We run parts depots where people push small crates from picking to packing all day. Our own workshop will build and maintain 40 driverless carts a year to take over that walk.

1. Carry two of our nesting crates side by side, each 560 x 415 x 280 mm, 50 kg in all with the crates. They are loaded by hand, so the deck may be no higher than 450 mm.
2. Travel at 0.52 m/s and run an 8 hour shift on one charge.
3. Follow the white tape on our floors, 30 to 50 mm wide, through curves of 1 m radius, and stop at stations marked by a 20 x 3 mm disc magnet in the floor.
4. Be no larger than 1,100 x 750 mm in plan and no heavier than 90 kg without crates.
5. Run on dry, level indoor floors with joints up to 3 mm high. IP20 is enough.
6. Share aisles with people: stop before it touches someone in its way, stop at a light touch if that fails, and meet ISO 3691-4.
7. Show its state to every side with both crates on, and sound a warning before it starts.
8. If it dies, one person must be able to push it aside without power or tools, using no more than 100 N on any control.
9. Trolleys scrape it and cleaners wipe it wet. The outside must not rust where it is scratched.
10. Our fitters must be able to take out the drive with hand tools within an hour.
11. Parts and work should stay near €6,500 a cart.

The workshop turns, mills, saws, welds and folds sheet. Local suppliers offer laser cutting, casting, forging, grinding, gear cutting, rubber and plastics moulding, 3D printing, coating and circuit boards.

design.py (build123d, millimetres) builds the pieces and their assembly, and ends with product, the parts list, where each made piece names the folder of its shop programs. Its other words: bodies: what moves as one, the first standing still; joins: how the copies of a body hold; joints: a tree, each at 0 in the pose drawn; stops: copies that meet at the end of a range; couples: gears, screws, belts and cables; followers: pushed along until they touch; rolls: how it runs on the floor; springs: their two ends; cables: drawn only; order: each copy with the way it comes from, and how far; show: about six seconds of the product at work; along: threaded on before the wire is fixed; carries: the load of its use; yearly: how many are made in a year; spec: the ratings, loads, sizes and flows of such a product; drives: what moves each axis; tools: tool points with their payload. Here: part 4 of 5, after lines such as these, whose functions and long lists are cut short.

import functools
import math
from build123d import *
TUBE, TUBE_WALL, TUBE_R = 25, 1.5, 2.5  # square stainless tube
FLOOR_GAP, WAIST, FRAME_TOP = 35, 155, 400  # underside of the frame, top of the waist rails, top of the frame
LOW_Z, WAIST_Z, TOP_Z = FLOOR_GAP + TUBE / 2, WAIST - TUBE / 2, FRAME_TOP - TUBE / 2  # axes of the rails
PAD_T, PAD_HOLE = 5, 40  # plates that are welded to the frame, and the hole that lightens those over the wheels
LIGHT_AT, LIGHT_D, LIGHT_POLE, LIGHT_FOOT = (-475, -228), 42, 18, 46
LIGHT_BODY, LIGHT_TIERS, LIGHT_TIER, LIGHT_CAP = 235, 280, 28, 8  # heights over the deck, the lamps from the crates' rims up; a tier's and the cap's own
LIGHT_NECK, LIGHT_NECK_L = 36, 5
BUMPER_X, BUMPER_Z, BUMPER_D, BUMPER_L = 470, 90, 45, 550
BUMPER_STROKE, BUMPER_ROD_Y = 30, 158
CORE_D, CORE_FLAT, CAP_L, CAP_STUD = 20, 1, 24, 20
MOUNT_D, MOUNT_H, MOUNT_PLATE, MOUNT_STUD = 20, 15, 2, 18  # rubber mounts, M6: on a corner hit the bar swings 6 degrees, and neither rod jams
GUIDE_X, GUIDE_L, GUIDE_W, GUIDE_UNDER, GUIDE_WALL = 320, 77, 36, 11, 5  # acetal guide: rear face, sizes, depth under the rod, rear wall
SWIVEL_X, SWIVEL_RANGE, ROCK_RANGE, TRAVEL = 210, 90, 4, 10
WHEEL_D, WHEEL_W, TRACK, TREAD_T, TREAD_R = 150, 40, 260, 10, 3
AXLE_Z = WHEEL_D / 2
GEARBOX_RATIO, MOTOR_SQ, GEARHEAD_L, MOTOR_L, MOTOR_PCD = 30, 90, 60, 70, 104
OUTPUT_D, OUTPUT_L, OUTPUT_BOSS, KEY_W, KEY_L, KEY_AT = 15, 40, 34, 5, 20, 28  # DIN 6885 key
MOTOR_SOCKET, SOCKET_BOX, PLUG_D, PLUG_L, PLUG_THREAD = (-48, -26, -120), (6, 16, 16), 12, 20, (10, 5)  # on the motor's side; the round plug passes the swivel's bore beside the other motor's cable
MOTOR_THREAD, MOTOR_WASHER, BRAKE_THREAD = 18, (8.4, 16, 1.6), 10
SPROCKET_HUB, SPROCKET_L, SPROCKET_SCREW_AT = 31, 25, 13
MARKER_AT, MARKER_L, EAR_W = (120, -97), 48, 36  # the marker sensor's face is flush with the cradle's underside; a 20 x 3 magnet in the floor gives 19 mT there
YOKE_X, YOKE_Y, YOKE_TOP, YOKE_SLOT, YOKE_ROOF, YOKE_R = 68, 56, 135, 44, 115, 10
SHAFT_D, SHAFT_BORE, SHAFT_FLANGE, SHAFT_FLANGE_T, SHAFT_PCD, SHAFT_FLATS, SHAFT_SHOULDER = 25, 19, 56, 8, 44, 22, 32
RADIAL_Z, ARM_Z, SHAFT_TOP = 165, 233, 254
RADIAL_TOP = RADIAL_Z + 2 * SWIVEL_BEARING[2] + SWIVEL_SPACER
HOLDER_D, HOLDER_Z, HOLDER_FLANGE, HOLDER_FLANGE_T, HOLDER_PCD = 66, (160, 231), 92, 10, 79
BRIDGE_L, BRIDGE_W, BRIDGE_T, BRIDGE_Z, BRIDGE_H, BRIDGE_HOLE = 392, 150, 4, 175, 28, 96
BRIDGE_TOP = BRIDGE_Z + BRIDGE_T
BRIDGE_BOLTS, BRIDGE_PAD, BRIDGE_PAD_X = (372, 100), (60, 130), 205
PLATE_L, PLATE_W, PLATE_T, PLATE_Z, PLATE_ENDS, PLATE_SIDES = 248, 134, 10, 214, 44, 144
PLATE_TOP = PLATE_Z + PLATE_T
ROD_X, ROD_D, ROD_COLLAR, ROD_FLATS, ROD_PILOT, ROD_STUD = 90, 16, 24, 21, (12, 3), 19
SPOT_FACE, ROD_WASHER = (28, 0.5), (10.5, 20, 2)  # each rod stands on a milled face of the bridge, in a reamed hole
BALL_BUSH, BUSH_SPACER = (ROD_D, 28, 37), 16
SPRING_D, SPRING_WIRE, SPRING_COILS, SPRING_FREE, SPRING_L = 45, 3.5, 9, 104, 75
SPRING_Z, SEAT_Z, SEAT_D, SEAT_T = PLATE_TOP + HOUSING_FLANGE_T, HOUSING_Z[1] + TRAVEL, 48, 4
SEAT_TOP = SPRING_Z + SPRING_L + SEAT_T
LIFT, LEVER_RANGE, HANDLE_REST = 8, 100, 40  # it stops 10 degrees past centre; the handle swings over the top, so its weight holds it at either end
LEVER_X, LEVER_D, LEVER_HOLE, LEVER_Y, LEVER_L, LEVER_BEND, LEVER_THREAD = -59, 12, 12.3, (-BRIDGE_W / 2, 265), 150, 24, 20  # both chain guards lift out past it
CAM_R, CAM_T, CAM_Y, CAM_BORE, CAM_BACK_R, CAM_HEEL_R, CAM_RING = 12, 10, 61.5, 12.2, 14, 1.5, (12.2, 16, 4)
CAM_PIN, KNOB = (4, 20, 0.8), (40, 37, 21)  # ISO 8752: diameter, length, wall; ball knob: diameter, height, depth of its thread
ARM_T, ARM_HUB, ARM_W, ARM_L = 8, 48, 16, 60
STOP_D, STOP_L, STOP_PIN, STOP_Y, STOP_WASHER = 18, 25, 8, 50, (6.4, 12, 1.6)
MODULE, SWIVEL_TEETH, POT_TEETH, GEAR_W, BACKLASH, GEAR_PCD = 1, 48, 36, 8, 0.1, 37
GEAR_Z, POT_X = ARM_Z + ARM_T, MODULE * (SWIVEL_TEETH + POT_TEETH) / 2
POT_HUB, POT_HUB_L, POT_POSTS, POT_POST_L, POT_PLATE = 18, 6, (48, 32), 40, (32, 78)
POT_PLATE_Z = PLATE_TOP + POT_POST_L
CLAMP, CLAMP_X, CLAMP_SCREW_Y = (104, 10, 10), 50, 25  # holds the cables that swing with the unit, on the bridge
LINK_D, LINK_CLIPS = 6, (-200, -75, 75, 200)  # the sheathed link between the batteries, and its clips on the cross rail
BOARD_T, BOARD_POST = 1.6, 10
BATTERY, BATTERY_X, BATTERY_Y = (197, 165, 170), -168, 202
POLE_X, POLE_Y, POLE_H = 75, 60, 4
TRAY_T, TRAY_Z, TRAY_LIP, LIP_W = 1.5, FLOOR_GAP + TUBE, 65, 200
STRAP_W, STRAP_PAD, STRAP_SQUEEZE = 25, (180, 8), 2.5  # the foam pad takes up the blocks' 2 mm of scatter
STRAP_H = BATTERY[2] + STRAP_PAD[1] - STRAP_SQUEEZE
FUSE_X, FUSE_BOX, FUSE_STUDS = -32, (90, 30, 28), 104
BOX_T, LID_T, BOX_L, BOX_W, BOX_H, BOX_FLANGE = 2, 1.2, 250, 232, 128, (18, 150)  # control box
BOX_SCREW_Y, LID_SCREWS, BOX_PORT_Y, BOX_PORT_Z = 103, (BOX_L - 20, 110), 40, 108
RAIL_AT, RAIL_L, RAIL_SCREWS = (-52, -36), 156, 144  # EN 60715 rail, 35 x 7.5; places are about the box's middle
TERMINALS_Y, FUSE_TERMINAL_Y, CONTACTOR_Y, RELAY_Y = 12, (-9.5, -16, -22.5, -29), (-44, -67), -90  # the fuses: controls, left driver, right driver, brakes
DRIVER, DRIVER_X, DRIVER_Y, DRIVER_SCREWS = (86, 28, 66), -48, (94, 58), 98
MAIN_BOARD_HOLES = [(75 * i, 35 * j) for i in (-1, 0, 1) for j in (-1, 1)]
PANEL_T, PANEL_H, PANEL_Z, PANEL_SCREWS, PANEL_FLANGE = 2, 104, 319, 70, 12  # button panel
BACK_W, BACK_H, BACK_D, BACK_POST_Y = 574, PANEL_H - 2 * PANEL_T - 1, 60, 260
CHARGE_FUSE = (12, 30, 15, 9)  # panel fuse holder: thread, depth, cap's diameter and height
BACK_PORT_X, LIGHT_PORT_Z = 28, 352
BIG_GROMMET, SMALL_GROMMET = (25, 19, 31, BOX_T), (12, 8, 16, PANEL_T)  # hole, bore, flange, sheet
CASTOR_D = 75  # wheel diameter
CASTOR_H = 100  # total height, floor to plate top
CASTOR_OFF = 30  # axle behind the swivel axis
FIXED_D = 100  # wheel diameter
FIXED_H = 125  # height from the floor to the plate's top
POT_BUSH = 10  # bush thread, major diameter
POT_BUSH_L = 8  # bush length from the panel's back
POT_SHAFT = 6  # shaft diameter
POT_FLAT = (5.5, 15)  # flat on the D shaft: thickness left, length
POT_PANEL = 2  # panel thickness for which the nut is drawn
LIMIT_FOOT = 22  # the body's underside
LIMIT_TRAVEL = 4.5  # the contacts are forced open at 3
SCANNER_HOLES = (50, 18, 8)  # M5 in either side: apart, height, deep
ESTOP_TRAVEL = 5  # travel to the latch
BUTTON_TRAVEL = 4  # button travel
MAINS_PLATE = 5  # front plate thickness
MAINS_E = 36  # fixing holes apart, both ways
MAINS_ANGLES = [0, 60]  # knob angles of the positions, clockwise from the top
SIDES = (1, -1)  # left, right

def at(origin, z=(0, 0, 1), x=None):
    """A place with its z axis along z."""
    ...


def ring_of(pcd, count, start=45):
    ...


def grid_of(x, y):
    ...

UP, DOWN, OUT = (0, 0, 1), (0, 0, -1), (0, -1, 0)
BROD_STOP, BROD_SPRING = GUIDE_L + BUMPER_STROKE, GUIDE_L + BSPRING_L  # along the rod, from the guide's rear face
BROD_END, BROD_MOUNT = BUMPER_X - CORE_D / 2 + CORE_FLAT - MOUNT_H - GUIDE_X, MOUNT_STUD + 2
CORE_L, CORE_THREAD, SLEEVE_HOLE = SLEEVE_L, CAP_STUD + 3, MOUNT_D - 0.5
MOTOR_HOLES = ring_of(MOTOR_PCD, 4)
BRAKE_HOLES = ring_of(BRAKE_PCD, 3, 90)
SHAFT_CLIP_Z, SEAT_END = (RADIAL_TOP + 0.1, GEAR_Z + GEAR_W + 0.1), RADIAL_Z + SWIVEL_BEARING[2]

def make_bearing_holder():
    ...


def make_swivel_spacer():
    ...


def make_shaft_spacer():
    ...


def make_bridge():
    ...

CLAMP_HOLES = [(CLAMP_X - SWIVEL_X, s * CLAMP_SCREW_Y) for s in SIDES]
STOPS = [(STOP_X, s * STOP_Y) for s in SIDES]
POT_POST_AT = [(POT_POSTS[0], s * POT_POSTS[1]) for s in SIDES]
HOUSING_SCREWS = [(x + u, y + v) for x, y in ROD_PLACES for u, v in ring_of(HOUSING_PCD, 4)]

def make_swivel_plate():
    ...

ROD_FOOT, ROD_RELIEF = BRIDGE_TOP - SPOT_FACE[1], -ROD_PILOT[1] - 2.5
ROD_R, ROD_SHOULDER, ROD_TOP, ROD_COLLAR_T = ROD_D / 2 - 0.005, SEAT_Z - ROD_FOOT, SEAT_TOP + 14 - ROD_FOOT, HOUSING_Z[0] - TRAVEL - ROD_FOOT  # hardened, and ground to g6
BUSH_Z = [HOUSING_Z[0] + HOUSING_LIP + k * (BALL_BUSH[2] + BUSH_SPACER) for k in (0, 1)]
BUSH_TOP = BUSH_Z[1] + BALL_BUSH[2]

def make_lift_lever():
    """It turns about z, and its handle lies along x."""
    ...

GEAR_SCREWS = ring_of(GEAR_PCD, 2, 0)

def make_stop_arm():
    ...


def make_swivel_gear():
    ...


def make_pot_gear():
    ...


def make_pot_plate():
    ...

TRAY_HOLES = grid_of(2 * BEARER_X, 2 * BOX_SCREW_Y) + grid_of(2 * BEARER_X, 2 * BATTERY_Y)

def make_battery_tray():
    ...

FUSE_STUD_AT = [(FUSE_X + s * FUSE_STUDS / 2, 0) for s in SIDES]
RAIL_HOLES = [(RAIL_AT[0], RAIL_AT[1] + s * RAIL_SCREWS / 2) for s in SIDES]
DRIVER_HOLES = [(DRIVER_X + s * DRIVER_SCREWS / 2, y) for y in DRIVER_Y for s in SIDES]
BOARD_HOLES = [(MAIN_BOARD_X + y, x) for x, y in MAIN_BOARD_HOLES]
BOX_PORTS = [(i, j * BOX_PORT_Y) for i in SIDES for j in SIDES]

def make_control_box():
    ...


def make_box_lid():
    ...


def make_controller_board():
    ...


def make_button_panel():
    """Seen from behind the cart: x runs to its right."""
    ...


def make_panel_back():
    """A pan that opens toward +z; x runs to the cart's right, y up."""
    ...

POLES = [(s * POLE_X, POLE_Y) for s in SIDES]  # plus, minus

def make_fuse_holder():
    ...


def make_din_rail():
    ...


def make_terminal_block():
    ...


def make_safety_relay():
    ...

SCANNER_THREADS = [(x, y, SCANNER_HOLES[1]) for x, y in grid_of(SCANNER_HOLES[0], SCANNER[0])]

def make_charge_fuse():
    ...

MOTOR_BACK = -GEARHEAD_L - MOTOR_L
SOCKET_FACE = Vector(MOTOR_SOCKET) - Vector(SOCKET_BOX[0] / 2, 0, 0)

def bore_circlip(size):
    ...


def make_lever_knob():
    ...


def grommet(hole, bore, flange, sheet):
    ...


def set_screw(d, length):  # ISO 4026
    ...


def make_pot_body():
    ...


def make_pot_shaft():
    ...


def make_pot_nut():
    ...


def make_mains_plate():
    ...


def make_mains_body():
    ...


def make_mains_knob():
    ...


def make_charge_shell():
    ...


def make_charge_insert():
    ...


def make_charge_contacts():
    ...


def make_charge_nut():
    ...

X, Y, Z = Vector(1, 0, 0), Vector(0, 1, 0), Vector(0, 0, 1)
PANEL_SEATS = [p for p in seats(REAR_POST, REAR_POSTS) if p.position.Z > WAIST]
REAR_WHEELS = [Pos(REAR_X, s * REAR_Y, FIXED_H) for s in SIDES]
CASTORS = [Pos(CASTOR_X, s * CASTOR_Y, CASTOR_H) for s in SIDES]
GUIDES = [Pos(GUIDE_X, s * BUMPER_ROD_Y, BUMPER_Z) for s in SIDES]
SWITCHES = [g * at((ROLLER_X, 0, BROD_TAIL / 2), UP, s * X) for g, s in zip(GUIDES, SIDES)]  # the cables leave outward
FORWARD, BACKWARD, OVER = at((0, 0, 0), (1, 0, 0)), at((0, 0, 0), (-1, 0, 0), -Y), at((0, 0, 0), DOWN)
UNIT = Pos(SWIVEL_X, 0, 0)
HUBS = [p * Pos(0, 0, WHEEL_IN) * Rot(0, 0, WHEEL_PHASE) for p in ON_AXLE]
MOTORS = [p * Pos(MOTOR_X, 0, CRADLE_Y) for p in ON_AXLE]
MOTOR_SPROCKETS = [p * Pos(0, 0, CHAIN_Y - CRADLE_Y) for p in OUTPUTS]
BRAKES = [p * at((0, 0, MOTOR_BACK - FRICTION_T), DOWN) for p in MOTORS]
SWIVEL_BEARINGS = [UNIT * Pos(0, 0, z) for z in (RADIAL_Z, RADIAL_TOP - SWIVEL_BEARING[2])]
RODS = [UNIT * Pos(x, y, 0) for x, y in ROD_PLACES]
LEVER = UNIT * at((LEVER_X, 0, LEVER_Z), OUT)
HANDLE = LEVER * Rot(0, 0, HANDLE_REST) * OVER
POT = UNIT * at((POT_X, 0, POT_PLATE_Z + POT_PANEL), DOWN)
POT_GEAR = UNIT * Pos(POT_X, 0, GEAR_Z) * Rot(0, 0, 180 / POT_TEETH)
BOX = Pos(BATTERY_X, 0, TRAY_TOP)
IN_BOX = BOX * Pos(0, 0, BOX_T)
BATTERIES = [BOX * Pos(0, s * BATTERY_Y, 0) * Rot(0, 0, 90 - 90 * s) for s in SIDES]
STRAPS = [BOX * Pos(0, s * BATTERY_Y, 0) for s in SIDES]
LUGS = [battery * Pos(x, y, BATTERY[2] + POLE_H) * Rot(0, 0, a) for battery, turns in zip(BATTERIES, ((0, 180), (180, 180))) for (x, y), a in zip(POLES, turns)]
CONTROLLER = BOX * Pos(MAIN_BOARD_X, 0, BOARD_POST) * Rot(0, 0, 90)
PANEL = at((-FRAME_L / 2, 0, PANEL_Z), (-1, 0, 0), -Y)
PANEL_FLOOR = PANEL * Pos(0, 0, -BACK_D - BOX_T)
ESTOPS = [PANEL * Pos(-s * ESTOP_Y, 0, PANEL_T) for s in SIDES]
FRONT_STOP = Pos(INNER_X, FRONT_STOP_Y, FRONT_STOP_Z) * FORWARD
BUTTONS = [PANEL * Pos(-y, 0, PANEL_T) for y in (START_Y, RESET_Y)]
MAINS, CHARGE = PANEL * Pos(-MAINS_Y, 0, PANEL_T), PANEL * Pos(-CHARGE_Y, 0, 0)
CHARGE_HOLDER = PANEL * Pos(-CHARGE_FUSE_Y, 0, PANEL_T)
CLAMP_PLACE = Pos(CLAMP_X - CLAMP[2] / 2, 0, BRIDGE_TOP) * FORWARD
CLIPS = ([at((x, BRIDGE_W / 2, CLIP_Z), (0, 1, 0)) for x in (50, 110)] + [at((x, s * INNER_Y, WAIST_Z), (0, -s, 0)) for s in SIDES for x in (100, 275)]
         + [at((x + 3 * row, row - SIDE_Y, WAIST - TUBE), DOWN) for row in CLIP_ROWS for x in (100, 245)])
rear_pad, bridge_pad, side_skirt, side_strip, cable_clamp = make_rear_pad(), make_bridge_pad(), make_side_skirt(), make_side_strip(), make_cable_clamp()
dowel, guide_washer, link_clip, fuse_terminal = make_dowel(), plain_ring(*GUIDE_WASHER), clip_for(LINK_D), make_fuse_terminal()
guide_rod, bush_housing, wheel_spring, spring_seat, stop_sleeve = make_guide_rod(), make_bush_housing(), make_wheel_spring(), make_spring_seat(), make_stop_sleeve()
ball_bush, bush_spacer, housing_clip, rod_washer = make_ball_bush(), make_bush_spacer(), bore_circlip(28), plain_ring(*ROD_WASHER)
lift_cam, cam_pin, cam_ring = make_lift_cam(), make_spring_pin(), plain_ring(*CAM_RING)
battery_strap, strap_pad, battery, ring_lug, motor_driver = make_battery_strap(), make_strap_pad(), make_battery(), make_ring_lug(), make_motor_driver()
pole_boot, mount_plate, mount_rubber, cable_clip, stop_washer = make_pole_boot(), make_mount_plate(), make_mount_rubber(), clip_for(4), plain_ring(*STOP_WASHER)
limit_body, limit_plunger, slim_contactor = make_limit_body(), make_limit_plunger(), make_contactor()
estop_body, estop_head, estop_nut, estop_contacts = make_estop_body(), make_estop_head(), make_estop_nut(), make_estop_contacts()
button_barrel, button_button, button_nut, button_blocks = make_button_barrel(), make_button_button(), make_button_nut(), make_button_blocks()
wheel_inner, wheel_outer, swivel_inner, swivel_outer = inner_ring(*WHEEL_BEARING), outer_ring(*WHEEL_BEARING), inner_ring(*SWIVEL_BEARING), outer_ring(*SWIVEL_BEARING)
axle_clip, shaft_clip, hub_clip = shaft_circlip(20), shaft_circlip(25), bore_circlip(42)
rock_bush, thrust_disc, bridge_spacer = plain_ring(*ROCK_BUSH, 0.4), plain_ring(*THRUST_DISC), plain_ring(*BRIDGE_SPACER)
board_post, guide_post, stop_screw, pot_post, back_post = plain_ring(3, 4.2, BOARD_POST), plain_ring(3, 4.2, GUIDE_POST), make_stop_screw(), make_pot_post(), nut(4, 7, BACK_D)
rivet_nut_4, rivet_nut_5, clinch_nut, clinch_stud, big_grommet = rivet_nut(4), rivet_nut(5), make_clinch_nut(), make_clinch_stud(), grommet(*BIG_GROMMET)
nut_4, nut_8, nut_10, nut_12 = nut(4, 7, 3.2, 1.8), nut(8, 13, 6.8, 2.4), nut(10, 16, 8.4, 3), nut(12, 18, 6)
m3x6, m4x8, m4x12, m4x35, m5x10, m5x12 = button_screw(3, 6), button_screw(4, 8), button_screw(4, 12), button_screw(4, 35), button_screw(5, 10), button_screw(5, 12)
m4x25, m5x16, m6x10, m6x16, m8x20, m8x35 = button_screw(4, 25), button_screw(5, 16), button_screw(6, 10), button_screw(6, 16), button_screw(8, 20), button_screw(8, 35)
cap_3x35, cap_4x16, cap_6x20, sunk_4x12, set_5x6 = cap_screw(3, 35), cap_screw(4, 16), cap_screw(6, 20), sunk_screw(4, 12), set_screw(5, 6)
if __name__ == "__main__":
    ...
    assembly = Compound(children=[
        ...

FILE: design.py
        *[UNIT * Pos(x, y, YOKE_TOP + SHAFT_FLANGE_T) * cap_6x20 for x, y in ring_of(SHAFT_PCD, 4)],  # Shaft screw
        *[p * swivel_inner for p in SWIVEL_BEARINGS],  # Swivel bearing inner ring
        *[p * swivel_outer for p in SWIVEL_BEARINGS],  # Swivel bearing outer ring
        UNIT * Pos(0, 0, SEAT_END) * make_swivel_spacer(),  # Swivel spacer-1
        UNIT * Pos(0, 0, SEAT_END) * make_shaft_spacer(),  # Shaft spacer-1
        UNIT * Pos(0, 0, RADIAL_TOP + 0.05) * bore_circlip(52),  # Holder circlip-1
        *[UNIT * Pos(0, 0, z + 0.05) * shaft_clip for z in SHAFT_CLIP_Z],  # Shaft circlip
        UNIT * Pos(0, 0, ARM_Z) * make_stop_arm(),  # Stop arm-1
        UNIT * at((0, SHAFT_FLATS / 2 + 12, ARM_Z + ARM_T / 2), (0, 1, 0)) * set_screw(5, 12),  # Arm set screw-1
        UNIT * Pos(0, 0, GEAR_Z) * make_swivel_gear(),  # Swivel gear-1
        *[UNIT * Pos(x, y, GEAR_Z + GEAR_W) * cap_4x16 for x, y in GEAR_SCREWS],  # Gear screw
        UNIT * Pos(0, 0, PLATE_Z) * make_bearing_holder(),  # Bearing holder-1
        UNIT * Pos(0, 0, PLATE_Z) * make_swivel_plate(),  # Swivel plate-1
        *[UNIT * Pos(x, y, PLATE_TOP) * cap_6x20 for x, y in ring_of(HOLDER_PCD, 4)],  # Holder screw
        *[UNIT * Pos(x, y, PLATE_TOP) * stop_washer for x, y in STOPS],  # Stop washer
        *[UNIT * Pos(x, y, PLATE_TOP + STOP_WASHER[2]) * stop_sleeve for x, y in STOPS],  # Stop sleeve
        *[UNIT * Pos(x, y, PLATE_TOP + STOP_WASHER[2] + STOP_L) * stop_screw for x, y in STOPS],  # Stop screw
        *[UNIT * Pos(x, y, PLATE_TOP) * pot_post for x, y in POT_POST_AT],  # Pot post
        UNIT * Pos(POT_X, 0, POT_PLATE_Z) * make_pot_plate(),  # Pot plate-1
        *[UNIT * Pos(x, y, POT_PLATE_Z + POT_PANEL) * m4x8 for x, y in POT_POST_AT],  # Pot plate screw
        POT * make_pot_body(),  # Potentiometer-1
        POT * make_pot_nut(),  # Pot nut-1
        POT * Rot(0, 0, -180 / POT_TEETH) * make_pot_shaft(),  # Pot shaft-1
        POT_GEAR * make_pot_gear(),  # Pot gear-1
        POT_GEAR * Pos(POT_FLAT[0] - POT_SHAFT / 2 + 6, 0, GEAR_W + POT_HUB_L / 2) * FORWARD * set_screw(3, 6),  # Pot set screw-1
        *[p * Pos(0, 0, PLATE_TOP) * bush_housing for p in RODS],  # Bush housing
        *[p * Pos(0, 0, z) * ball_bush for p in RODS for z in BUSH_Z],  # Ball bush
        *[p * Pos(0, 0, BUSH_Z[0] + BALL_BUSH[2]) * bush_spacer for p in RODS],  # Bush spacer
        *[p * Pos(0, 0, BUSH_TOP + 0.05) * housing_clip for p in RODS],  # Housing circlip
        *[UNIT * Pos(x, y, SPRING_Z) * cap_4x16 for x, y in HOUSING_SCREWS],  # Housing screw
        *[p * Pos(0, 0, ROD_FOOT) * guide_rod for p in RODS],  # Guide rod
        *[p * Pos(0, 0, SPRING_Z) * wheel_spring for p in RODS],  # Wheel spring
        *[p * Pos(0, 0, SEAT_Z) * spring_seat for p in RODS],  # Spring seat
        *[p * Pos(0, 0, BRIDGE_Z) * OVER * rod_washer for p in RODS],  # Rod washer
        *[p * end * nut_10 for end in (Pos(0, 0, BRIDGE_Z - ROD_WASHER[2]) * OVER, Pos(0, 0, SEAT_TOP)) for p in RODS],  # Rod nut
        HANDLE * make_lift_lever(),  # Lift lever-1
        *[LEVER * Pos(0, 0, s * CAM_Y - CAM_T / 2) * lift_cam for s in SIDES],  # Lift cam
        *[LEVER * at((0, CAM_PIN[1] / 2, s * CAM_Y), (0, 1, 0)) * cam_pin for s in SIDES],  # Cam pin
        *[LEVER * at((0, 0, s * (CAM_Y + CAM_T / 2)), (0, 0, s)) * cam_ring for s in SIDES],  # Cam ring
        HANDLE * Pos(LEVER_L - LEVER_THREAD + 2, 0, LEVER_Y[1]) * FORWARD * make_lever_knob(),  # Lever knob-1
        UNIT * Pos(0, 0, BRIDGE_Z) * make_bridge(),  # Bridge-1
        *[UNIT * Pos(x, y, WAIST + PAD_T) * bridge_spacer for x, y in grid_of(*BRIDGE_BOLTS)],  # Bridge spacer
        *[UNIT * Pos(x, y, BRIDGE_TOP) * m8x35 for x, y in grid_of(*BRIDGE_BOLTS)],  # Bridge screw
        *[UNIT * Pos(x, y, WAIST) * OVER * nut_8 for x, y in grid_of(*BRIDGE_BOLTS)],  # Bridge nut
        *[CLAMP_PLACE * end * cable_clamp for end in (Pos(), Pos(0, 2 * CLAMP[1], CLAMP[2]) * OVER)],  # Cable clamp
        *[UNIT * Pos(x, y, BRIDGE_TOP + 2 * CLAMP[1]) * m4x25 for x, y in CLAMP_HOLES],  # Clamp screw
        *[p * cable_clip for p in CLIPS],  # Cable clip
        *[at((-TUBE / 2, y, WAIST_Z), (-1, 0, 0)) * link_clip for y in LINK_CLIPS],  # Link clip

        BOX * Pos(0, 0, -TRAY_T) * make_battery_tray(),  # Battery tray-1
        *[p * battery for p in BATTERIES],  # Battery
        *[p * battery_strap for p in STRAPS],  # Battery strap
        *[p * Pos(0, 0, STRAP_H - STRAP_PAD[1]) * strap_pad for p in STRAPS],  # Strap pad
        *[BOX * Pos(x, y, BOX_T) * m5x16 for x, y in TRAY_HOLES[:4]],  # Box screw
        *[BOX * Pos(x, y, TRAY_T) * m5x12 for x, y in TRAY_HOLES[4:]],  # Strap screw
        *[p * ring_lug for p in LUGS],  # Ring lug
        *[p * Pos(0, 0, 0.8) * m6x10 for p in LUGS],  # Pole screw
        *[p * pole_boot for p in LUGS[::2]],  # Plus boot
        *[p * pole_boot for p in LUGS[1::2]],  # Minus boot
        STRAPS[1] * Pos(FUSE_X, 0, STRAP_H + TRAY_T) * make_fuse_holder(),  # Fuse holder-1
        *[STRAPS[1] * Pos(x, y, STRAP_H) * clinch_stud for x, y in FUSE_STUD_AT],  # Fuse stud
        *[STRAPS[1] * Pos(x, y, STRAP_H + TRAY_T + 2) * nut_4 for x, y in FUSE_STUD_AT],  # Fuse nut
        BOX * make_control_box(),  # Control box-1
        *[BOX * Pos(x, y, 0) * clinch_stud for x, y in RAIL_HOLES + DRIVER_HOLES],  # Box stud
        *[BOX * Pos(x, y, 0) * board_post for x, y in BOARD_HOLES],  # Controller standoff
        *[BOX * Pos(x, y, BOX_H - BOX_T) * OVER * clinch_nut for x, y in grid_of(*LID_SCREWS)],  # Lid nut
        *[BOX * at((s * BOX_L / 2, y, BOX_PORT_Z), (s, 0, 0)) * big_grommet for s, y in BOX_PORTS],  # Box grommet
        IN_BOX * Pos(*RAIL_AT, 0) * make_din_rail(),  # DIN rail-1
        IN_BOX * Pos(RAIL_AT[0], TERMINALS_Y, 0) * make_terminal_block(),  # Terminal block-1
        IN_BOX * Pos(RAIL_AT[0], FUSE_TERMINAL_Y[0], 0) * fuse_terminal,  # Control fuse-1
        *[IN_BOX * Pos(RAIL_AT[0], y, 0) * fuse_terminal for y in FUSE_TERMINAL_Y[1:3]],  # Driver fuse
        IN_BOX * Pos(RAIL_AT[0], FUSE_TERMINAL_Y[3], 0) * fuse_terminal,  # Brake fuse-1
        *[IN_BOX * Pos(RAIL_AT[0], y, 0) * slim_contactor for y in CONTACTOR_Y],  # Contactor
        IN_BOX * Pos(RAIL_AT[0], RELAY_Y, 0) * make_safety_relay(),  # Safety relay-1
        *[IN_BOX * Pos(DRIVER_X, y, 0) * motor_driver for y in DRIVER_Y],  # Motor driver
        *[IN_BOX * Pos(x, y, z) * nut_4 for holes, z in ((RAIL_HOLES, 1), (DRIVER_HOLES, 2)) for x, y in holes],  # Box nut
        CONTROLLER * make_controller_board(),  # Controller board-1
        *[CONTROLLER * Pos(x, y, BOARD_T) * m3x6 for x, y in MAIN_BOARD_HOLES],  # Controller screw
        BOX * Pos(0, 0, BOX_H) * make_box_lid(),  # Box lid-1
        *[BOX * Pos(x, y, BOX_H + LID_T) * m4x8 for x, y in grid_of(*LID_SCREWS)],  # Lid screw

        PANEL * make_button_panel(),  # Button panel-1
        *[p * Pos(0, 0, PANEL_T) * m5x12 for p in PANEL_SEATS],  # Panel screw
        PANEL_FLOOR * make_panel_back(),  # Panel back-1
        *[PANEL * Pos(s * BACK_POST_Y, 0, -BACK_D) * back_post for s in SIDES],  # Panel standoff
        *[end * Pos(s * BACK_POST_Y, 0, 0) * m4x8 for end in (PANEL * Pos(0, 0, PANEL_T), PANEL_FLOOR * OVER) for s in SIDES],  # Standoff screw
        *[PANEL * at((-s * BOX_PORT_Y, -BACK_H / 2, -BACK_PORT_X), OUT) * big_grommet for s in SIDES],  # Panel grommet
        PANEL * Pos(-LIGHT_AT[1], LIGHT_PORT_Z - PANEL_Z, PANEL_T) * grommet(*SMALL_GROMMET),  # Light grommet-1
        *[p * estop_body for p in (*ESTOPS, FRONT_STOP)],  # Stop button body
        *[p * estop_head for p in (*ESTOPS, FRONT_STOP)],  # Stop button head
        *[p * estop_nut for p in (*ESTOPS, FRONT_STOP)],  # Stop button nut
        *[p * estop_contacts for p in (*ESTOPS, FRONT_STOP)],  # Stop button contacts
        *[p * button_barrel for p in BUTTONS],  # Button barrel
        BUTTONS[0] * button_button,  # Start button-1
        BUTTONS[1] * button_button,  # Reset button-1
        *[p * button_nut for p in BUTTONS],  # Button nut
        *[p * button_blocks for p in BUTTONS],  # Button contacts
        MAINS * make_mains_plate(),  # Main switch plate-1
        MAINS * make_mains_body(),  # Main switch-1
        MAINS * make_mains_knob(),  # Main switch knob-1
        *[MAINS * Pos(x, y, MAINS_PLATE - 2.5) * m4x12 for x, y in grid_of(MAINS_E, MAINS_E)],  # Main switch screw
        CHARGE * make_charge_shell(),  # Charging socket-1
        CHARGE * make_charge_insert(),  # Socket insert-1
        CHARGE * make_charge_contacts(),  # Socket contacts-1
        CHARGE * make_charge_nut(),  # Socket nut-1
        CHARGE_HOLDER * make_charge_fuse(),  # Charging fuse-1
        CHARGE_HOLDER * Pos(0, 0, -PANEL_T) * OVER * nut_12,  # Charging fuse nut-1
    ])


# ================================================================ product
def made(folder, material, finish, **more):
    return {"folder": folder, "material": material, "finish": finish, **more}


def bought(name, material, finish, grams, *threads, **more):
    return {"bought": name, "material": material, "finish": finish, "grams": grams, **({"threads": list(threads)} if threads else {}), **more}


def thread(male, d, pitch, start, end, x=0, y=0):
    return {"male": male, "d": d, "pitch": pitch, "from": [x, y, start], "to": [x, y, end]}


def tapped(d, holes, start, end):
    return [thread(False, d, {3: 0.5, 4: 0.7, 5: 0.8, 6: 1, 8: 1.25}[d], start, end, x, y) for x, y in holes]


def neck(male, z):
    return thread(male, LIGHT_NECK, 1, z, z + LIGHT_NECK_L + (0 if male else 1))


def outer_screw(name, d, length, grams, head=0):
    """A stainless screw for the outside; head is the part of its length that a sunk head takes."""
    return bought(f"{name} M{d} x {length}, stainless A2", STAINLESS, "stainless steel", grams, thread(True, d, {4: 0.7, 5: 0.8, 8: 1.25}[d], -head, -length))


def copies(piece, *numbers):
    return [f"{piece}-{n}" for n in numbers]


def all_of(piece, count):
    return copies(piece, *range(1, count + 1))


def share(k, **counts):
    """The copies of one side, 0 for the left and 1 for the right, of pieces of which each side has so many."""
    return [f"{piece.replace('_', ' ')}-{k * n + i + 1}" for piece, n in counts.items() for i in range(n)]


def xyz(place, x=0, y=0, z=0):
    return [round(v, 3) for v in (place * Pos(x, y, z)).position]


def put(names, way=None, travel=None, **more):
    return {"put": [names] if isinstance(names, str) else names, **({"from": list(way), "travel": travel} if way else {}), **more}


def group(name, steps, way, travel):
    return [{"group": name, "steps": steps}, put("@" + name, way, travel)]


STAINLESS, BRIGHT, BLACK, ALU, ACETAL = "stainless steel 304", "polished stainless steel", "black paint", "aluminium 6061-T6", "acetal (POM)"
GEARMOTOR = "brushless motor 24 V 60 W 3000 rpm with Hall sensors and spur gearbox 30:1, frame 90"
BRAKE = "spring-applied brake 0.5 N m, 24 V, bore 6, 46 x 25"
CASTOR = "stainless swivel castor, top plate 77 x 67, 75 x 25 polyurethane, 75 kg"
FIXED = "stainless fixed castor, polyurethane 100 x 32, plate 100 x 85, 150 kg"
MOUNT = "rubber buffer mount 20 x 15 M6, two studs 18 mm"
POTENTIOMETER = "contactless Hall potentiometer 22 mm, 5 V 10 mA, 360 degrees without a stop, D shaft 6, M10 bush, 50 million turns"
LIMIT_SWITCH = "safety limit switch with roller plunger, 2 NC with positive opening (IEC 60947-5-1), 24 V 3 A, IP67, with cable"
ESTOP = "emergency stop button 22 mm, 40 mm head, twist release, 2 NC"
BUTTON = "industrial push button 22 mm, momentary, flush, 1 NO"
MAIN_SWITCH = "main switch 0-1, two poles of 16 A, front plate 48 x 48"
SOCKET = "circular connector, 20 mm panel socket, 4 shrouded female contacts, 250 V, 10 A"
TOWER = "LED tower light 24 V, 3 x 1 W, 42 mm, with an 85 dB buzzer, on a pole with a foot"
CRATE = "nesting crate 560 x 415 x 280 with stacking bails"
LEFT, RIGHT, FRONT, REAR = (0, 1, 0), (0, -1, 0), (1, 0, 0), (-1, 0, 0)
HANDS = list(enumerate(zip(("left", "right"), SIDES)))

PIECES = {
    **{name: made(name.lower().replace(" ", "_"), STAINLESS, BRIGHT) for name in (
        "Top side rail", "Top end rail", "Post", "Rear post", "Side rail", "Front rail", "Cross rail", "Bearer", "Arch rail", "Step post", "Battery rail", "Rear pad", "Left castor bracket",
        "Right castor bracket", "Bridge pad", "Light bracket", "Stop button bracket", "Side skirt", "Front plate", "Rear plate", "Battery tray", "Battery strap", "Button panel", "Sensor bracket", "Pot plate", "Stop arm")},
    **{name: made(name.lower().replace(" ", "_"), "aluminium 5052-H32", BLACK) for name in ("Control box", "Box lid", "Panel back", "Chain guard")},
    **{name: made(name.lower().replace(" ", "_"), "mild steel S235", BLACK) for name in ("Cradle", "Bridge", "Scanner bracket")},
    **{name: made(name.lower().replace(" ", "_"), ALU, "aluminium") for name in ("Axle holder", "Yoke", "Bearing holder", "Swivel plate", "Wheel spacer", "Swivel spacer", "Spring seat", "Bush housing", "Bush spacer", "Switch block")},
    **{name: made(name.lower().replace(" ", "_"), "steel C45", "blackened steel") for name in ("Axle", "Rocking pin", "Swivel shaft", "Shaft spacer")},
    **{name: made(name.lower().replace(" ", "_"), "rubber EPDM", "black rubber") for name in ("Side strip", "Front strip", "Rear strip")},
    **{name: made(name.lower().replace(" ", "_"), ACETAL, "white plastic") for name in ("Swivel gear", "Lift cam")},
    "Pot gear": made("pot_gear", "brass C360", "brass"),
    "Friction plate": made("friction_plate", "stainless steel 430", "stainless steel"),
    "Deck": made("deck", "aluminium 5052-H32", "#e8961e paint"),
    "Side edge": made("side_edge", "aluminium 5052-H32", "#e8961e paint"),
    "End edge": made("end_edge", "aluminium 5052-H32", "#e8961e paint"),
    "Bumper core": made("bumper_core", ALU, "aluminium", threads=tapped(6, [(s * BUMPER_ROD_Y, 0) for s in SIDES], CORE_D / 2 - CORE_FLAT, -CORE_D / 2) + [
        {"male": False, "d": 10, "pitch": 1.5, "from": [s * CORE_L / 2, 0, 0], "to": [s * (CORE_L / 2 - CORE_THREAD), 0, 0]} for s in SIDES]),
    "Bumper sleeve": made("bumper_sleeve", "foam", "#e9dc94 foam"),
    "Bumper cap": made("bumper_cap", ACETAL, "#e9dc94 plastic", threads=[thread(True, 10, 1.5, -CAP_STUD, -2.5)]),
    "Bumper rod": made("bumper_rod", STAINLESS, "stainless steel", threads=tapped(6, [(0, 0)], BROD_END, BROD_END - BROD_MOUNT)),
    "Bumper guide": made("bumper_guide", ACETAL, "black plastic"),
    "Bumper spring": made("bumper_spring", STAINLESS, "stainless steel"),
    "Wheel hub": made("wheel_hub", ALU, "black anodised"),
    "Wheel rim": made("wheel_rim", ALU, "black anodised"),
    "Wheel tread": made("wheel_tread", "rubber NBR", "dark grey rubber"),
    "Guide rod": made("guide_rod", "bearing steel 100Cr6", "ground steel", threads=[thread(True, 10, 1.5, -ROD_STUD, ROD_RELIEF), thread(True, 10, 1.5, ROD_TOP, ROD_SHOULDER + 5)]),
    "Lift lever": made("lift_lever", "steel C45", "blackened steel", threads=[
        {"male": True, "d": LEVER_D, "pitch": 1.75, "from": [LEVER_L, 0, LEVER_Y[1]], "to": [LEVER_L - LEVER_THREAD, 0, LEVER_Y[1]]}]),
    "Wheel spring": made("wheel_spring", "spring steel", "#2f55b8 paint"),
    "Strap pad": made("strap_pad", "foam", "black foam"),
    "Cable clamp": made("cable_clamp", ACETAL, "black plastic"),
    "Stop sleeve": made("stop_sleeve", "rubber NBR", "black rubber"),
    "Guide board": made("guide_board", "FR4", "green"),
    "Controller board": made("controller_board", "FR4", "green"),

    # screws in tapped holes go in with threadlocker, and so do the lever's knob and the rubber mounts, which are tightened by hand; nuts that shake have nylon inserts
    **{name: {"bought": size} for size, names in {
        "ISO7380 M3x6": ("Guide board screw", "Controller screw", "Guard screw", "Bracket screw"), "ISO7380 M5x10": ("Scanner screw", "Scanner bracket screw"), "ISO2338 4x20": ("Switch dowel",), "ISO7089 M4": ("Guide washer",),
        "ISO7380 M4x12": ("Sprocket screw",), "ISO7380 M4x35": ("Guide screw",), "ISO7380 M4x25": ("Clamp screw", "Switch screw"),
        "ISO7380 M4x8": ("Pot plate screw", "Lid screw"),
        "ISO7380 M5x12": ("Strap screw",), "ISO7380 M5x16": ("Box screw", "Wheel screw"), "ISO7380 M6x10": ("Pole screw",), "ISO7380 M6x16": ("Axle holder screw",),
        "ISO7380 M8x20": ("Motor screw",), "ISO7380 M8x35": ("Bridge screw",),
        "ISO4762 M3x35": ("Brake screw",), "ISO4762 M4x16": ("Gear screw", "Housing screw"), "ISO4762 M6x20": ("Shaft screw", "Holder screw"), "ISO4026 M5x6": ("Sprocket set screw",), "ISO4026 M3x6": ("Pot set screw",),
        "ISO4026 M5x12": ("Arm set screw",), "ISO7089 M8": ("Motor washer",), "ISO7089 M10": ("Rod washer",), "DIN6799 5": ("Rod clip",),
        "ISO10511 M4": ("Fuse nut", "Box nut", "Guide nut"), "ISO7040 M8": ("Bridge nut",), "ISO7089 M6": ("Stop washer",),
        "ISO7040 M10": ("Rod nut",), "ISO4035 M12x1": ("Marker nut", "Charging fuse nut"), "NYLON M12": ("Thrust disc",), "CLINCH M4": ("Lid nut",),
        "STUD M4x10": ("Fuse stud", "Box stud"), "STANDOFF M3x10": ("Controller standoff",), "STANDOFF M3x14": ("Guide board standoff",),
        "BEARING 6004": ("Wheel bearing inner ring", "Wheel bearing outer ring"), "BEARING 6205": ("Swivel bearing inner ring", "Swivel bearing outer ring")}.items() for name in names},
    "Deck rivet nut": bought("blind rivet nut M4, countersunk head, grip 1-3, stainless", STAINLESS, "stainless steel", 1.2, thread(False, 4, 0.7, -4, -11)),
    "Rivet nut": bought("blind rivet nut M5, countersunk head, grip 1-3, stainless", STAINLESS, "stainless steel", 1.6, thread(False, 5, 0.8, -4, -11)),
    **{name: outer_screw("button head screw ISO 7380", *size) for size, names in {
        (4, 8, 1.3): ("Standoff screw",), (4, 12, 1.7): ("Light screw", "Main switch screw"), (5, 12, 2.8): ("Skirt screw", "Panel screw"),
        (8, 20, 11): ("Rear wheel screw", "Castor screw")}.items() for name in names},
    "Deck screw": outer_screw("countersunk screw ISO 10642", 4, 12, 1.5, 2.5),
    **{name: bought("lock nut ISO 7040 M8 with nylon insert, stainless A2", STAINLESS, "stainless steel", 6.3, thread(False, 8, 1.25, 0, 6.8)) for name in ("Rear wheel nut", "Castor nut")},
    "Pin circlip": bought("shaft circlip DIN 471 12 x 1, groove 11.5 x 1.1", "spring steel", "blackened steel", 0.5),
    "Axle circlip": bought("shaft circlip DIN 471 20 x 1.2, groove 19 x 1.3", "spring steel", "blackened steel", 1.3),
    "Shaft circlip": bought("shaft circlip DIN 471 25 x 1.2, groove 23.9 x 1.3", "spring steel", "blackened steel", 1.9),
    "Hub circlip": bought("bore circlip DIN 472 42 x 1.75, groove 44.5 x 1.85", "spring steel", "blackened steel", 5.4),
    "Holder circlip": bought("bore circlip DIN 472 52 x 2, groove 55 x 2.15", "spring steel", "blackened steel", 8.2),
    "Housing circlip": bought("bore circlip DIN 472 28 x 1.2, groove 29.4 x 1.3", "spring steel", "blackened steel", 1.8),
    "Ball bush": bought("linear ball bush 16 x 28 x 37, standard, 774 N", "bearing steel", "ground steel", 69),
    "Cam pin": bought("slotted spring pin ISO 8752 4 x 20, heavy duty, 11.24 kN", "spring steel", "blackened steel", 1.2),
    "Cam ring": bought("nylon spacer 12.2 x 16 x 4", "PA6", "white plastic", 0.4),

    "Lever knob": bought("ball knob 40 mm, M12, black", "phenolic", "black plastic", 42.7, thread(False, LEVER_D, 1.75, 0, KNOB[2])),
    "Key": bought("key 5 x 5 x 20 with round ends, DIN 6885", "steel C45", "steel", 3.7),
    "Rocking bush": bought("sintered bronze bush 12 x 16 x 12", "sintered bronze SINT-A50, oil-soaked", "bronze", 7),
    "Stop screw": bought("socket shoulder bolt M6, shoulder 8 x 25", "alloy steel 12.9", "blackened steel", 17, thread(True, 6, 1, -STOP_L, -STOP_L - 11)),
    "Pot post": bought("hexagon pillar M4 x 40 with a stud", "brass", "nickel", 14, thread(True, 4, 0.7, 0, -8), thread(False, 4, 0.7, POT_POST_L, POT_POST_L - 10)),
    "Panel standoff": bought("hexagon pillar M4 x 60, tapped at both ends", "brass", "nickel", 16, thread(False, 4, 0.7, 0, 12), thread(False, 4, 0.7, BACK_D, BACK_D - 12)),
    "Bridge spacer": bought("aluminium round spacer M8 x 15, plain, outside 16", "aluminium", "aluminium", 6),
    **{name: bought("rubber grommet for a 25 mm hole, 25 x 19, 2 mm panel", "rubber", "black rubber", 3, flexible=True) for name in ("Box grommet", "Panel grommet")},
    "Light grommet": bought("rubber grommet for a 12 mm hole, 12 x 8, 2 mm panel", "rubber", "black rubber", 0.9, flexible=True),
    "Deck bush": bought("flanged nylon bush 8 x 10 x 10", "PA6", "black plastic", 0.4),
    "Cable bush": bought("slit flanged nylon bush 17 x 19 x 10", "PA6", "black plastic", 0.8),
    "Cable clip": bought("self-adhesive nylon cable clip for 3 to 4 mm, base 20 x 12", "PA6", "black plastic", 0.8),
    "Link clip": bought("self-adhesive nylon cable clip for 5 to 6 mm, base 20 x 12", "PA6", "black plastic", 0.9),
    "Mount plate": bought(MOUNT, "zinc steel", "zinc steel", 8.6, thread(True, 6, 1, 0, -MOUNT_STUD)),
    "Mount rubber": bought(MOUNT, "rubber", "black rubber", 3.9, flexible=True),
    **{f"{pole} boot": bought("rubber terminal boot for a 16 mm pole", "rubber", f"{colour} rubber", 2, flexible=True) for pole, colour in (("Plus", "red"), ("Minus", "black"))},
    "Crate": bought(CRATE, "PP", "#ffb81c plastic", 2000, prop=True),
    "Crate bail": bought(CRATE, "zinc steel", "zinc steel", 110, prop=True),
    "Light stem": bought(TOWER, "aluminium", "aluminium", 196, neck(True, LIGHT_TIERS)),
    **{f"{colour} lamp": bought(TOWER, "PC", f"{tint} plastic", 30, neck(False, 0), neck(True, LIGHT_TIER)) for colour, tint in (("Green", "#7fa860"), ("Amber", "#f0b040"), ("Red", "#e03020"))},
    "Light cap": bought(TOWER, "ABS", "#d9d2b8 plastic", 8, neck(False, 0)),
    "Rear wheel bracket": bought(FIXED, STAINLESS, "stainless steel", 334),
    "Rear wheel": bought(FIXED, "polyurethane", "dark grey rubber", 256),
    "Castor plate": bought(CASTOR, STAINLESS, "stainless steel", 153),
    "Castor fork": bought(CASTOR, STAINLESS, "stainless steel", 194),
    "Castor wheel": bought(CASTOR, "polyurethane", "dark grey rubber", 87),
    "Bumper switch": bought(LIMIT_SWITCH, "zinc", "black paint", 85),
    "Switch plunger": bought(LIMIT_SWITCH, "stainless steel 420", "stainless steel", 12),
    "Laser scanner": bought("safety laser scanner, type 3, PL d, 24 V 6 W, 270 degrees, 60 ms, two OSSD of 0.25 A with contactor monitoring, two warning outputs, with cables", "aluminium", "black paint", 600,
                            *[{"male": False, "d": 5, "pitch": 0.8, "from": [x, y, z], "to": [x, y - math.copysign(SCANNER_HOLES[2], y), z]} for x, y, z in SCANNER_THREADS]),
    "Marker sensor": bought("magnetic proximity switch M12 x 1, flush, 24 V 20 mA, switches at 1 mT, M8 plug", "brass", "nickel", 20, thread(True, 12, 1, 0, MARKER_L - 1)),
    "Gearhead": bought(GEARMOTOR, "aluminium A380", "black paint", 1310, *tapped(8, MOTOR_HOLES, 0, -MOTOR_THREAD)),
    "Gearhead shaft": bought(GEARMOTOR, "steel", "steel", 110),
    "Motor": bought(GEARMOTOR, "aluminium A380", "black paint", 950, *tapped(3, [(x, -y) for x, y in BRAKE_HOLES], MOTOR_BACK, MOTOR_BACK + BRAKE_THREAD),
                    {"male": False, "d": PLUG_THREAD[0], "pitch": 0.75, "from": list(SOCKET_FACE), "to": list(SOCKET_FACE + X * (PLUG_THREAD[1] + 1))}),
    "Motor plug": bought("keyed round plug with screw lock, 12 mm, 3 contacts of 8 A and 7 for signals", "brass", "nickel", 9, thread(True, PLUG_THREAD[0], 0.75, 0, -PLUG_THREAD[1])),
    "Rotor": bought(GEARMOTOR, "steel", "steel", 350),
    "Brake": bought(BRAKE, "mild steel S235", "zinc steel", 148),
    "Brake plate": bought(BRAKE, "mild steel S235", "grey steel", 29),
    "Brake disc": bought(BRAKE, "steel hub, aluminium disc with linings", "black linings", 13),
    "Motor sprocket": bought("sprocket 06B-1, 14 teeth, bore 15 with keyway and set screw", "steel C45", "blackened steel", 125,
                             {"male": False, "d": 5, "pitch": 0.8, "from": [SPROCKET_HUB / 2, 0, SPROCKET_SCREW_AT], "to": [OUTPUT_D / 2 + 2.3, 0, SPROCKET_SCREW_AT]}),
    "Wheel sprocket": bought("plate sprocket 06B-1, 21 teeth, bore 30, four holes on 40", "steel C45", "blackened steel", 90),
    "Chain": bought("roller chain 06B-1, simplex, 38 pitches", "steel", "grey steel", 148),
    "Potentiometer": bought(POTENTIOMETER, "aluminium", "black anodised aluminium", 22, thread(True, POT_BUSH, 0.75, 1, POT_BUSH_L)),
    "Pot shaft": bought(POTENTIOMETER, STAINLESS, "stainless steel", 5.6),
    "Pot nut": bought(POTENTIOMETER, "brass", "nickel", 2, thread(False, POT_BUSH, 0.75, 2, 4.5)),
    "Battery": bought("sealed lead-acid battery 12 V 40 Ah, 197 x 165 x 170, M6 poles", "ABS", "#8d87a3 plastic", 12500, *tapped(6, POLES, BATTERY[2] + POLE_H, BATTERY[2] + POLE_H - 12)),
    "Ring lug": bought("crimp ring lug M6, 2.5 mm2, insulated", "tinned copper", "tin", 1.5),
    "Fuse holder": bought("covered fuse holder with a 15 A 32 V bolt-down fuse", "PA6", "#c0281e plastic", 60),
    "DIN rail": bought("top-hat rail EN 60715, 35 x 7.5, 156 long", "zinc steel", "zinc steel", 50),
    "Terminal block": bought("rail terminal block, 6 ways bridged in two threes, 4 mm2, 32 A", "PA6", "grey plastic", 55),
    **{f"{branch} fuse": bought(f"rail fuse terminal with a {amps} A fuse, 5 x 20", "PA6", "black plastic", 18) for branch, amps in (("Control", 5), ("Driver", 6.3), ("Brake", 1))},
    "Contactor": bought("slim contactor with force-guided contacts, 3 NO of 10 A and 1 NC, coil 24 V DC 1.5 W with varistor", "PA6", "grey plastic", 140),
    "Safety relay": bought("safety relay 24 V 2 W, two channels, 3 NO of 6 A, manual reset with feedback loop", "PA6", "yellow plastic", 190),
    "Motor driver": bought("brushless motor driver 24 V, 5 A rated, 10 A peak, Hall inputs, brake output, opto-isolated signals with a speed limit input", "aluminium", "black anodised aluminium", 160),
    "Stop button body": bought(ESTOP, "PA6", "yellow plastic", 14, thread(True, 22, 1.5, -13, -0.5)),
    "Stop button head": bought(ESTOP, "PA6", "red plastic", 14),
    "Stop button nut": bought(ESTOP, "PA6", "grey plastic", 4, thread(False, 22, 1.5, -8, -2)),
    "Stop button contacts": bought(ESTOP, "PA6", "grey plastic", 28),
    "Button barrel": bought(BUTTON, "PA6", "black plastic", 12, thread(True, 22, 1.5, -1, -14)),
    "Start button": bought(BUTTON, "PC", "green plastic", 2.5),
    "Reset button": bought(BUTTON, "PC", "blue plastic", 2.5),
    "Button nut": bought(BUTTON, "PA6", "grey plastic", 3, thread(False, 22, 1.5, -2, -7)),
    "Button contacts": bought(BUTTON, "PA6", "grey plastic", 19),
    "Main switch plate": bought(MAIN_SWITCH, "ABS", "grey plastic", 9),
    "Main switch": bought(MAIN_SWITCH, "PA6", "black plastic", 54, *tapped(4, grid_of(MAINS_E, MAINS_E), -2, -14)),
    "Main switch knob": bought(MAIN_SWITCH, "PA6", "black plastic", 8),
    "Charging socket": bought(SOCKET, "zinc", "nickel", 14.9, thread(True, 20, 1, 0, 13)),
    "Socket insert": bought(SOCKET, "phenolic", "black plastic", 4.5),
    "Socket contacts": bought(SOCKET, "brass", "brass", 3),
    "Socket nut": bought(SOCKET, "brass", "nickel", 2.4, thread(False, 20, 1, 2, 4)),
    "Charging fuse": bought("panel fuse holder M12 x 1 with a 5 A fuse, 5 x 20", "PA6", "black plastic", 7, thread(True, CHARGE_FUSE[0], 1, 0, -CHARGE_FUSE[0])),
}

BODIES = {
    "frame": ["Post-1"],
    "bumper": ["Bumper core-1", "Bumper sleeve-1", *share(0, Bumper_cap=2, Mount_plate=4, Mount_rubber=2, Bumper_rod=2, Rod_clip=2)],
    "sprung plate": share(0, Swivel_plate=1, Bearing_holder=1, Holder_screw=4, Bush_housing=2, Ball_bush=4, Bush_spacer=2, Housing_circlip=2, Housing_screw=8, Swivel_bearing_outer_ring=2, Swivel_spacer=1, Holder_circlip=1,
                          Stop_washer=2, Stop_sleeve=2, Stop_screw=2, Pot_post=2, Pot_plate=1, Pot_plate_screw=2, Potentiometer=1, Pot_nut=1),
    "pot gear": share(0, Pot_shaft=1, Pot_gear=1, Pot_set_screw=1),
    "yoke": share(0, Yoke=1, Rocking_bush=2, Swivel_shaft=1, Cable_bush=1, Shaft_screw=4, Swivel_bearing_inner_ring=2, Shaft_spacer=1, Shaft_circlip=2,
                  Stop_arm=1, Arm_set_screw=1, Swivel_gear=1, Gear_screw=2),
    "lift lever": share(0, Lift_lever=1, Lift_cam=2, Cam_pin=2, Cam_ring=2, Lever_knob=1),
    "cradle": share(0, Cradle=1, Axle_holder=1, Axle_holder_screw=4, Axle=1, Rocking_pin=1, Pin_circlip=1, Thrust_disc=2, Gearhead=2, Motor=2, Motor_washer=8, Motor_screw=8, Motor_plug=2,
                    Friction_plate=2, Brake=2, Brake_plate=2, Brake_screw=6, Chain=2, Chain_guard=2, Guard_screw=4, Wheel_bearing_inner_ring=4, Axle_circlip=2, Marker_sensor=1, Marker_nut=1,
                    Sensor_bracket=1, Bracket_screw=2, Guide_board_standoff=2, Guide_board=1, Guide_board_screw=2),
    "front stop button": ["Stop button head-3"], "start button": ["Start button-1"], "reset button": ["Reset button-1"], "main switch knob": ["Main switch knob-1"],
}


def joint(name, kind, on, moves, place, axis, limits=None, **more):
    return {"name": name, "type": kind, "on": on, "moves": moves, "at": xyz(place), "axis": list(axis), **({"range": list(limits)} if limits else {}), **more}


JOINTS = [
    joint("suspension", "slide", "frame", "sprung plate", UNIT * Pos(0, 0, PLATE_Z), UP, (-TRAVEL, TRAVEL)),
    joint("swivel", "hinge", "sprung plate", "yoke", UNIT * Pos(0, 0, RADIAL_Z), UP, (-SWIVEL_RANGE, SWIVEL_RANGE)),
    joint("rock", "hinge", "yoke", "cradle", UNIT * Pos(0, 0, AXLE_Z), FRONT, (-ROCK_RANGE, ROCK_RANGE)),
    joint("steering sensor", "hinge", "sprung plate", "pot gear", POT, UP),
    joint("lift", "hinge", "frame", "lift lever", LEVER, RIGHT, (0, LEVER_RANGE), after={"suspension": LIFT}),  # its cams raise the sprung plate from 35 degrees on
    joint("bumper", "slide", "frame", "bumper", Pos(BUMPER_X, 0, BUMPER_Z), REAR, (0, BUMPER_STROKE)),
    joint("start", "slide", "frame", "start button", BUTTONS[0], FRONT, (0, BUTTON_TRAVEL)),
    joint("reset", "slide", "frame", "reset button", BUTTONS[1], FRONT, (0, BUTTON_TRAVEL)),
    joint("main switch", "hinge", "frame", "main switch knob", MAINS, FRONT, MAINS_ANGLES),
    joint("front stop button", "slide", "frame", "front stop button", FRONT_STOP, REAR, (0, ESTOP_TRAVEL)),
]
COUPLES = [{"follows": "steering sensor", "drive": "swivel", "ratio": -SWIVEL_TEETH / POT_TEETH, "between": ["Pot gear-1", "Swivel gear-1"]}]
JOINS = [["Cross rail-1", "Top side rail-1", "weld"], ["Cross rail-1", "Top side rail-2", "weld"], ["Bridge pad-1", "Front rail-2", "weld"], ["Bridge pad-2", "Cross rail-2", "weld"],
         ["Light bracket-1", "Top end rail-2", "weld"], ["Stop button bracket-1", "Top end rail-1", "weld"], ["Front strip-1", "Top end rail-1", "glue"], ["Rear strip-1", "Top end rail-2", "glue"]]
JOINS += [[f"Cable clip-{n + 1}", carrier, "glue"] for n, carrier in enumerate(copies("Bridge", 1, 1) + copies("Side rail", 2, 2, 4, 4, 4, 4, 4, 4))]
JOINS += [[name, "Cross rail-2", "glue"] for name in all_of("Link clip", 4)]
JOINS += [[f"Deck rivet nut-{n + 1}", tube, "crimp"] for n, tube in enumerate(copies("Top side rail", 1, 1, 1, 1, 2, 2, 2, 2) + all_of("Top end rail", 2))]
JOINS += [[f"Rivet nut-{n + 1}", tube, "crimp"] for n, tube in enumerate(
    copies("Side rail", 1, 1, 1, 2, 2, 2, 3, 3, 3, 4, 4, 4) + copies("Front rail", 1, 1, 1, 2, 2, 2) + copies("Rear post", 1, 1, 2, 2) * 2 + copies("Bearer", 1, 1, 2, 2) * 2)]
JOINS += [[name, "Control box-1", "press"] for name in share(0, Box_stud=6, Controller_standoff=6, Lid_nut=4)]
JOINS += [[name, "Control box-1", "snap"] for name in all_of("Box grommet", 4)] + [[name, "Panel back-1", "snap"] for name in all_of("Panel grommet", 2)]
RAIL_DEVICES = share(0, Terminal_block=1, Control_fuse=1, Driver_fuse=2, Brake_fuse=1, Contactor=2, Safety_relay=1)
JOINS += [[name, "DIN rail-1", "snap"] for name in RAIL_DEVICES]
JOINS += [["Pin circlip-1", "Rocking pin-1", "snap"], ["Holder circlip-1", "Bearing holder-1", "snap"], ["Light grommet-1", "Button panel-1", "snap"], ["Deck bush-1", "Deck-1", "press"]]
JOINS += [[name, "Deck-1", "weld"] for name in share(0, Side_edge=2, End_edge=2)]
# the k5 seat holds the lower bearing with 0.002 to 0.021; it is pressed home through the upper inner ring and the shaft's spacer
JOINS += [[name, "Swivel shaft-1", "press"] for name in share(0, Swivel_bearing_inner_ring=1, Cable_bush=1)]
JOINS += [["Socket insert-1", "Charging socket-1", "press"], ["Socket contacts-1", "Socket insert-1", "press"]]
FOLLOWERS, SPRINGS = [], []
STOPS_AT = [
    {"joint": "suspension", "at": -TRAVEL, "between": ["Bush housing-1", "Guide rod-1"]}, {"joint": "suspension", "at": TRAVEL, "between": ["Bush housing-1", "Spring seat-1"]},
    {"joint": "swivel", "at": -SWIVEL_RANGE, "between": ["Stop arm-1", "Stop sleeve-1"]}, {"joint": "swivel", "at": SWIVEL_RANGE, "between": ["Stop arm-1", "Stop sleeve-2"]},
    {"joint": "rock", "at": -ROCK_RANGE, "between": ["Cradle-1", "Yoke-1"]}, {"joint": "rock", "at": ROCK_RANGE, "between": ["Cradle-1", "Yoke-1"]},
    {"joint": "lift", "at": 0, "between": ["Lift cam-1", "Bridge-1"]}, {"joint": "lift", "at": LEVER_RANGE, "between": ["Lift cam-1", "Bridge-1"]},
    {"joint": "bumper", "at": 0, "between": ["Rod clip-1", "Bumper guide-1"]}, {"joint": "bumper", "at": BUMPER_STROKE, "between": ["Bumper rod-1", "Bumper guide-1"]},
]
for k, (hand, s) in HANDS:
    n, low, waist = k + 1, f"Side rail-{2 * k + 1}", f"Side rail-{2 * k + 2}"
    front, middle, rear, top = f"Post-{n}", f"Post-{n + 2}", f"Rear post-{n}", f"Top side rail-{n}"
    arch, step, sill = share(k, Arch_rail=1, Step_post=1, Battery_rail=1)
    JOINS += [[a, b, "weld"] for a, others in {
        top: [front, middle, rear, "Top end rail-1", "Top end rail-2"], front: [low, waist, "Front rail-1", "Front rail-2", "Top end rail-1"], middle: [low, waist, sill, "Cross rail-2"],
        rear: [arch, "Cross rail-3", "Top end rail-2"], step: [arch, sill], sill: ["Bearer-1", "Bearer-2"], f"Rear pad-{n}": [arch, "Cross rail-3"],
        f"{hand.capitalize()} castor bracket-1": [waist]}.items() for b in others]
    JOINS += [[f"Side strip-{n}", top, "glue"], [f"Strap pad-{n}", f"Battery strap-{n}", "glue"], [f"Crate-{n}", "Deck-1", "rests"],
              *[[f"{pole} boot-{n}", f"Battery-{n}", "clamp"] for pole in ("Plus", "Minus")],  # the rubber is stretched over the pole
              [f"Housing circlip-{n}", f"Bush housing-{n}", "snap"], [f"Rod clip-{n}", f"Bumper rod-{n}", "snap"], [f"Cam pin-{n}", "Lift lever-1", "press"], [f"Cam pin-{n}", f"Lift cam-{n}", "press"],
              [f"Rocking bush-{n}", "Yoke-1", "press"], [f"Wheel tread-{n}", f"Wheel rim-{n}", "overmould"],
              *[[name, f"Wheel hub-{n}", "press"] for name in share(k, Wheel_bearing_outer_ring=2)], *[[name, f"Switch block-{n}", "press"] for name in share(k, Switch_dowel=2)],
              [f"Fuse stud-{n}", "Battery strap-2", "press"], [f"Guide board standoff-{n}", "Sensor bracket-1", "press"], [f"Hub circlip-{n}", f"Wheel hub-{n}", "snap"],
              [f"Axle circlip-{n}", "Axle-1", "snap"], [f"Shaft circlip-{n}", "Swivel shaft-1", "snap"]]
    BODIES |= {
        f"{hand} wheel": share(k, Wheel_hub=1, Wheel_rim=1, Wheel_tread=1, Wheel_screw=4, Wheel_sprocket=1, Sprocket_screw=4, Wheel_bearing_outer_ring=2, Wheel_spacer=1, Hub_circlip=1),
        f"{hand} output": share(k, Gearhead_shaft=1, Key=1, Motor_sprocket=1, Sprocket_set_screw=1), f"{hand} rotor": share(k, Rotor=1, Brake_disc=1),
        f"{hand} castor fork": [f"Castor fork-{n}"], f"{hand} castor wheel": [f"Castor wheel-{n}"], f"{hand} rear wheel": [f"Rear wheel-{n}"],
        f"{hand} plunger": [f"Switch plunger-{n}"], f"{hand} stop button": [f"Stop button head-{n}"]}
    JOINTS += [
        joint(f"{hand} wheel", "hinge", "cradle", f"{hand} wheel", HUBS[k] * Pos(0, 0, WHEEL_W / 2), LEFT),
        joint(f"{hand} output", "hinge", "cradle", f"{hand} output", MOTORS[k], LEFT),
        joint(f"{hand} rotor", "hinge", "cradle", f"{hand} rotor", BRAKES[k], LEFT),
        joint(f"{hand} castor swivel", "hinge", "frame", f"{hand} castor fork", CASTORS[k], UP),
        joint(f"{hand} castor wheel", "hinge", f"{hand} castor fork", f"{hand} castor wheel", CASTORS[k] * Pos(-CASTOR_OFF, 0, CASTOR_D / 2 - CASTOR_H), LEFT),
        joint(f"{hand} rear wheel", "hinge", "frame", f"{hand} rear wheel", REAR_WHEELS[k] * Pos(0, 0, FIXED_D / 2 - FIXED_H), LEFT),
        joint(f"{hand} bumper switch", "slide", "frame", f"{hand} plunger", SWITCHES[k] * Pos(0, 0, LIMIT_FOOT), UP, (0, LIMIT_TRAVEL)),
        joint(f"{hand} stop button", "slide", "frame", f"{hand} stop button", ESTOPS[k], FRONT, (0, ESTOP_TRAVEL))]  # it latches, and a twist lets it go
    COUPLES += [{"follows": f"{hand} output", "drive": f"{hand} wheel", "between": share(k, Motor_sprocket=1, Wheel_sprocket=1), "belt": f"Chain-{n}"},
                {"follows": f"{hand} rotor", "drive": f"{hand} output", "ratio": GEARBOX_RATIO, "between": share(k, Rotor=1, Gearhead_shaft=1), "unit": True}]
    FOLLOWERS += [{"joint": f"{hand} bumper switch", "between": share(k, Switch_plunger=1, Bumper_rod=1), "toward": -1}]
    SPRINGS += [{"copy": f"Wheel spring-{n}", "from": ["sprung plate", xyz(RODS[k], z=SPRING_Z)], "to": ["frame", xyz(RODS[k], z=SPRING_Z + SPRING_L)]},
                {"copy": f"Bumper spring-{n}", "from": ["frame", xyz(GUIDES[k], GUIDE_L)], "to": ["bumper", xyz(GUIDES[k], BROD_SPRING)]}]


def side_frame(k):
    return [put(name, RIGHT, 40) for name in (f"Post-{k + 3}", f"Side rail-{2 * k + 1}", f"Side rail-{2 * k + 2}", f"Post-{k + 1}", *share(k, Battery_rail=1, Step_post=1, Arch_rail=1, Rear_post=1))]


def fit_motor(k, hand, s):  # its screws are tightened when the chain is on and taut, before guard and wheel: a hexagon bit passes the chain by 4
    n, out, inward = k + 1, (0, s, 0), (0, -s, 0)
    radial = tuple(round(v, 3) for v in Plane(MOTOR_SPROCKETS[k]).x_dir)
    return [
        *group(f"{hand} gearmotor", [put(share(k, Gearhead=1, Gearhead_shaft=1, Motor=1, Rotor=1)), put(f"Friction plate-{n}", inward, 30), put(share(k, Brake=1, Brake_plate=1, Brake_disc=1), inward, 30),
                                     put(share(k, Brake_screw=3), inward, 40), put(f"Key-{n}", radial, 10)], inward, 220),
        put(share(k, Motor_washer=4), out, 20), put(share(k, Motor_screw=4), out, 25), put(f"Motor sprocket-{n}", out, 35), put(f"Sprocket set screw-{n}", radial, 10)]


def fit_housing(k, hand):
    n = k + 1
    return group(f"{hand} bush housing", [put(f"Bush housing-{n}"), put(f"Ball bush-{2 * k + 1}", UP, 100), put(f"Bush spacer-{n}", UP, 65), put(f"Ball bush-{2 * k + 2}", UP, 45), put(f"Housing circlip-{n}", UP, 10)], UP, 135)


def fit_switch(k, hand):
    return group(f"{hand} switch", [put(f"Switch block-{k + 1}"), put(share(k, Switch_dowel=2), DOWN, 15), put(share(k, Bumper_switch=1, Switch_plunger=1), FRONT, 20), put(share(k, Switch_screw=2), FRONT, 30)], UP, 70)


def fit_wheel(k, hand, s):  # the tread is moulded onto the rim in a press; the chain is laid on open and closed with its connecting link
    n, out, inward = k + 1, (0, s, 0), (0, -s, 0)
    bearings = [[f"Wheel bearing {ring} ring-{2 * k + i}" for ring in ("inner", "outer")] for i in (1, 2)]
    return [
        *group(f"{hand} hub", [put(f"Wheel hub-{n}"), put(bearings[0], out, 45), put(f"Wheel spacer-{n}", out, 35), put(bearings[1], out, 30),
                               put(f"Hub circlip-{n}", out, 15), put(f"Wheel sprocket-{n}", inward, 10), put(share(k, Sprocket_screw=4), inward, 15)], out, 70),
        put(f"Axle circlip-{n}", out, 15), put(f"Chain-{n}", in_place="wound"), put(f"Chain guard-{n}", UP, 110), put(share(k, Guard_screw=2), out, 12),
        *group(f"{hand} wheel", [put(f"Wheel rim-{n}"), put(f"Wheel tread-{n}", in_place="poured")], out, 45), put(share(k, Wheel_screw=4), out, 20)]


ORDER = [
    # the frame is welded, and takes its rivet nuts
    put("Post-3"), *side_frame(0)[1:], put(share(0, Front_rail=2, Bearer=2) + copies("Cross rail", 2, 3), RIGHT, 40), *side_frame(1),
    put(all_of("Top side rail", 2), UP, 40), put(all_of("Top end rail", 2), UP, 40), put("Cross rail-1", UP, 40),
    put(all_of("Rear pad", 2), DOWN, 100), put("Left castor bracket-1", UP, 320), put("Right castor bracket-1", UP, 320),
    put(all_of("Bridge pad", 2), UP, 30), put("Light bracket-1", REAR, 20), put("Stop button bracket-1", REAR, 20),
    put(all_of("Deck rivet nut", 10), UP, 15), put(copies("Rivet nut", *range(1, 7)), LEFT, 15), put(copies("Rivet nut", *range(7, 13)), RIGHT, 15),
    put(copies("Rivet nut", *range(13, 19)), FRONT, 15), put(copies("Rivet nut", *range(19, 27)), REAR, 15), put(copies("Rivet nut", *range(27, 35)), UP, 15),
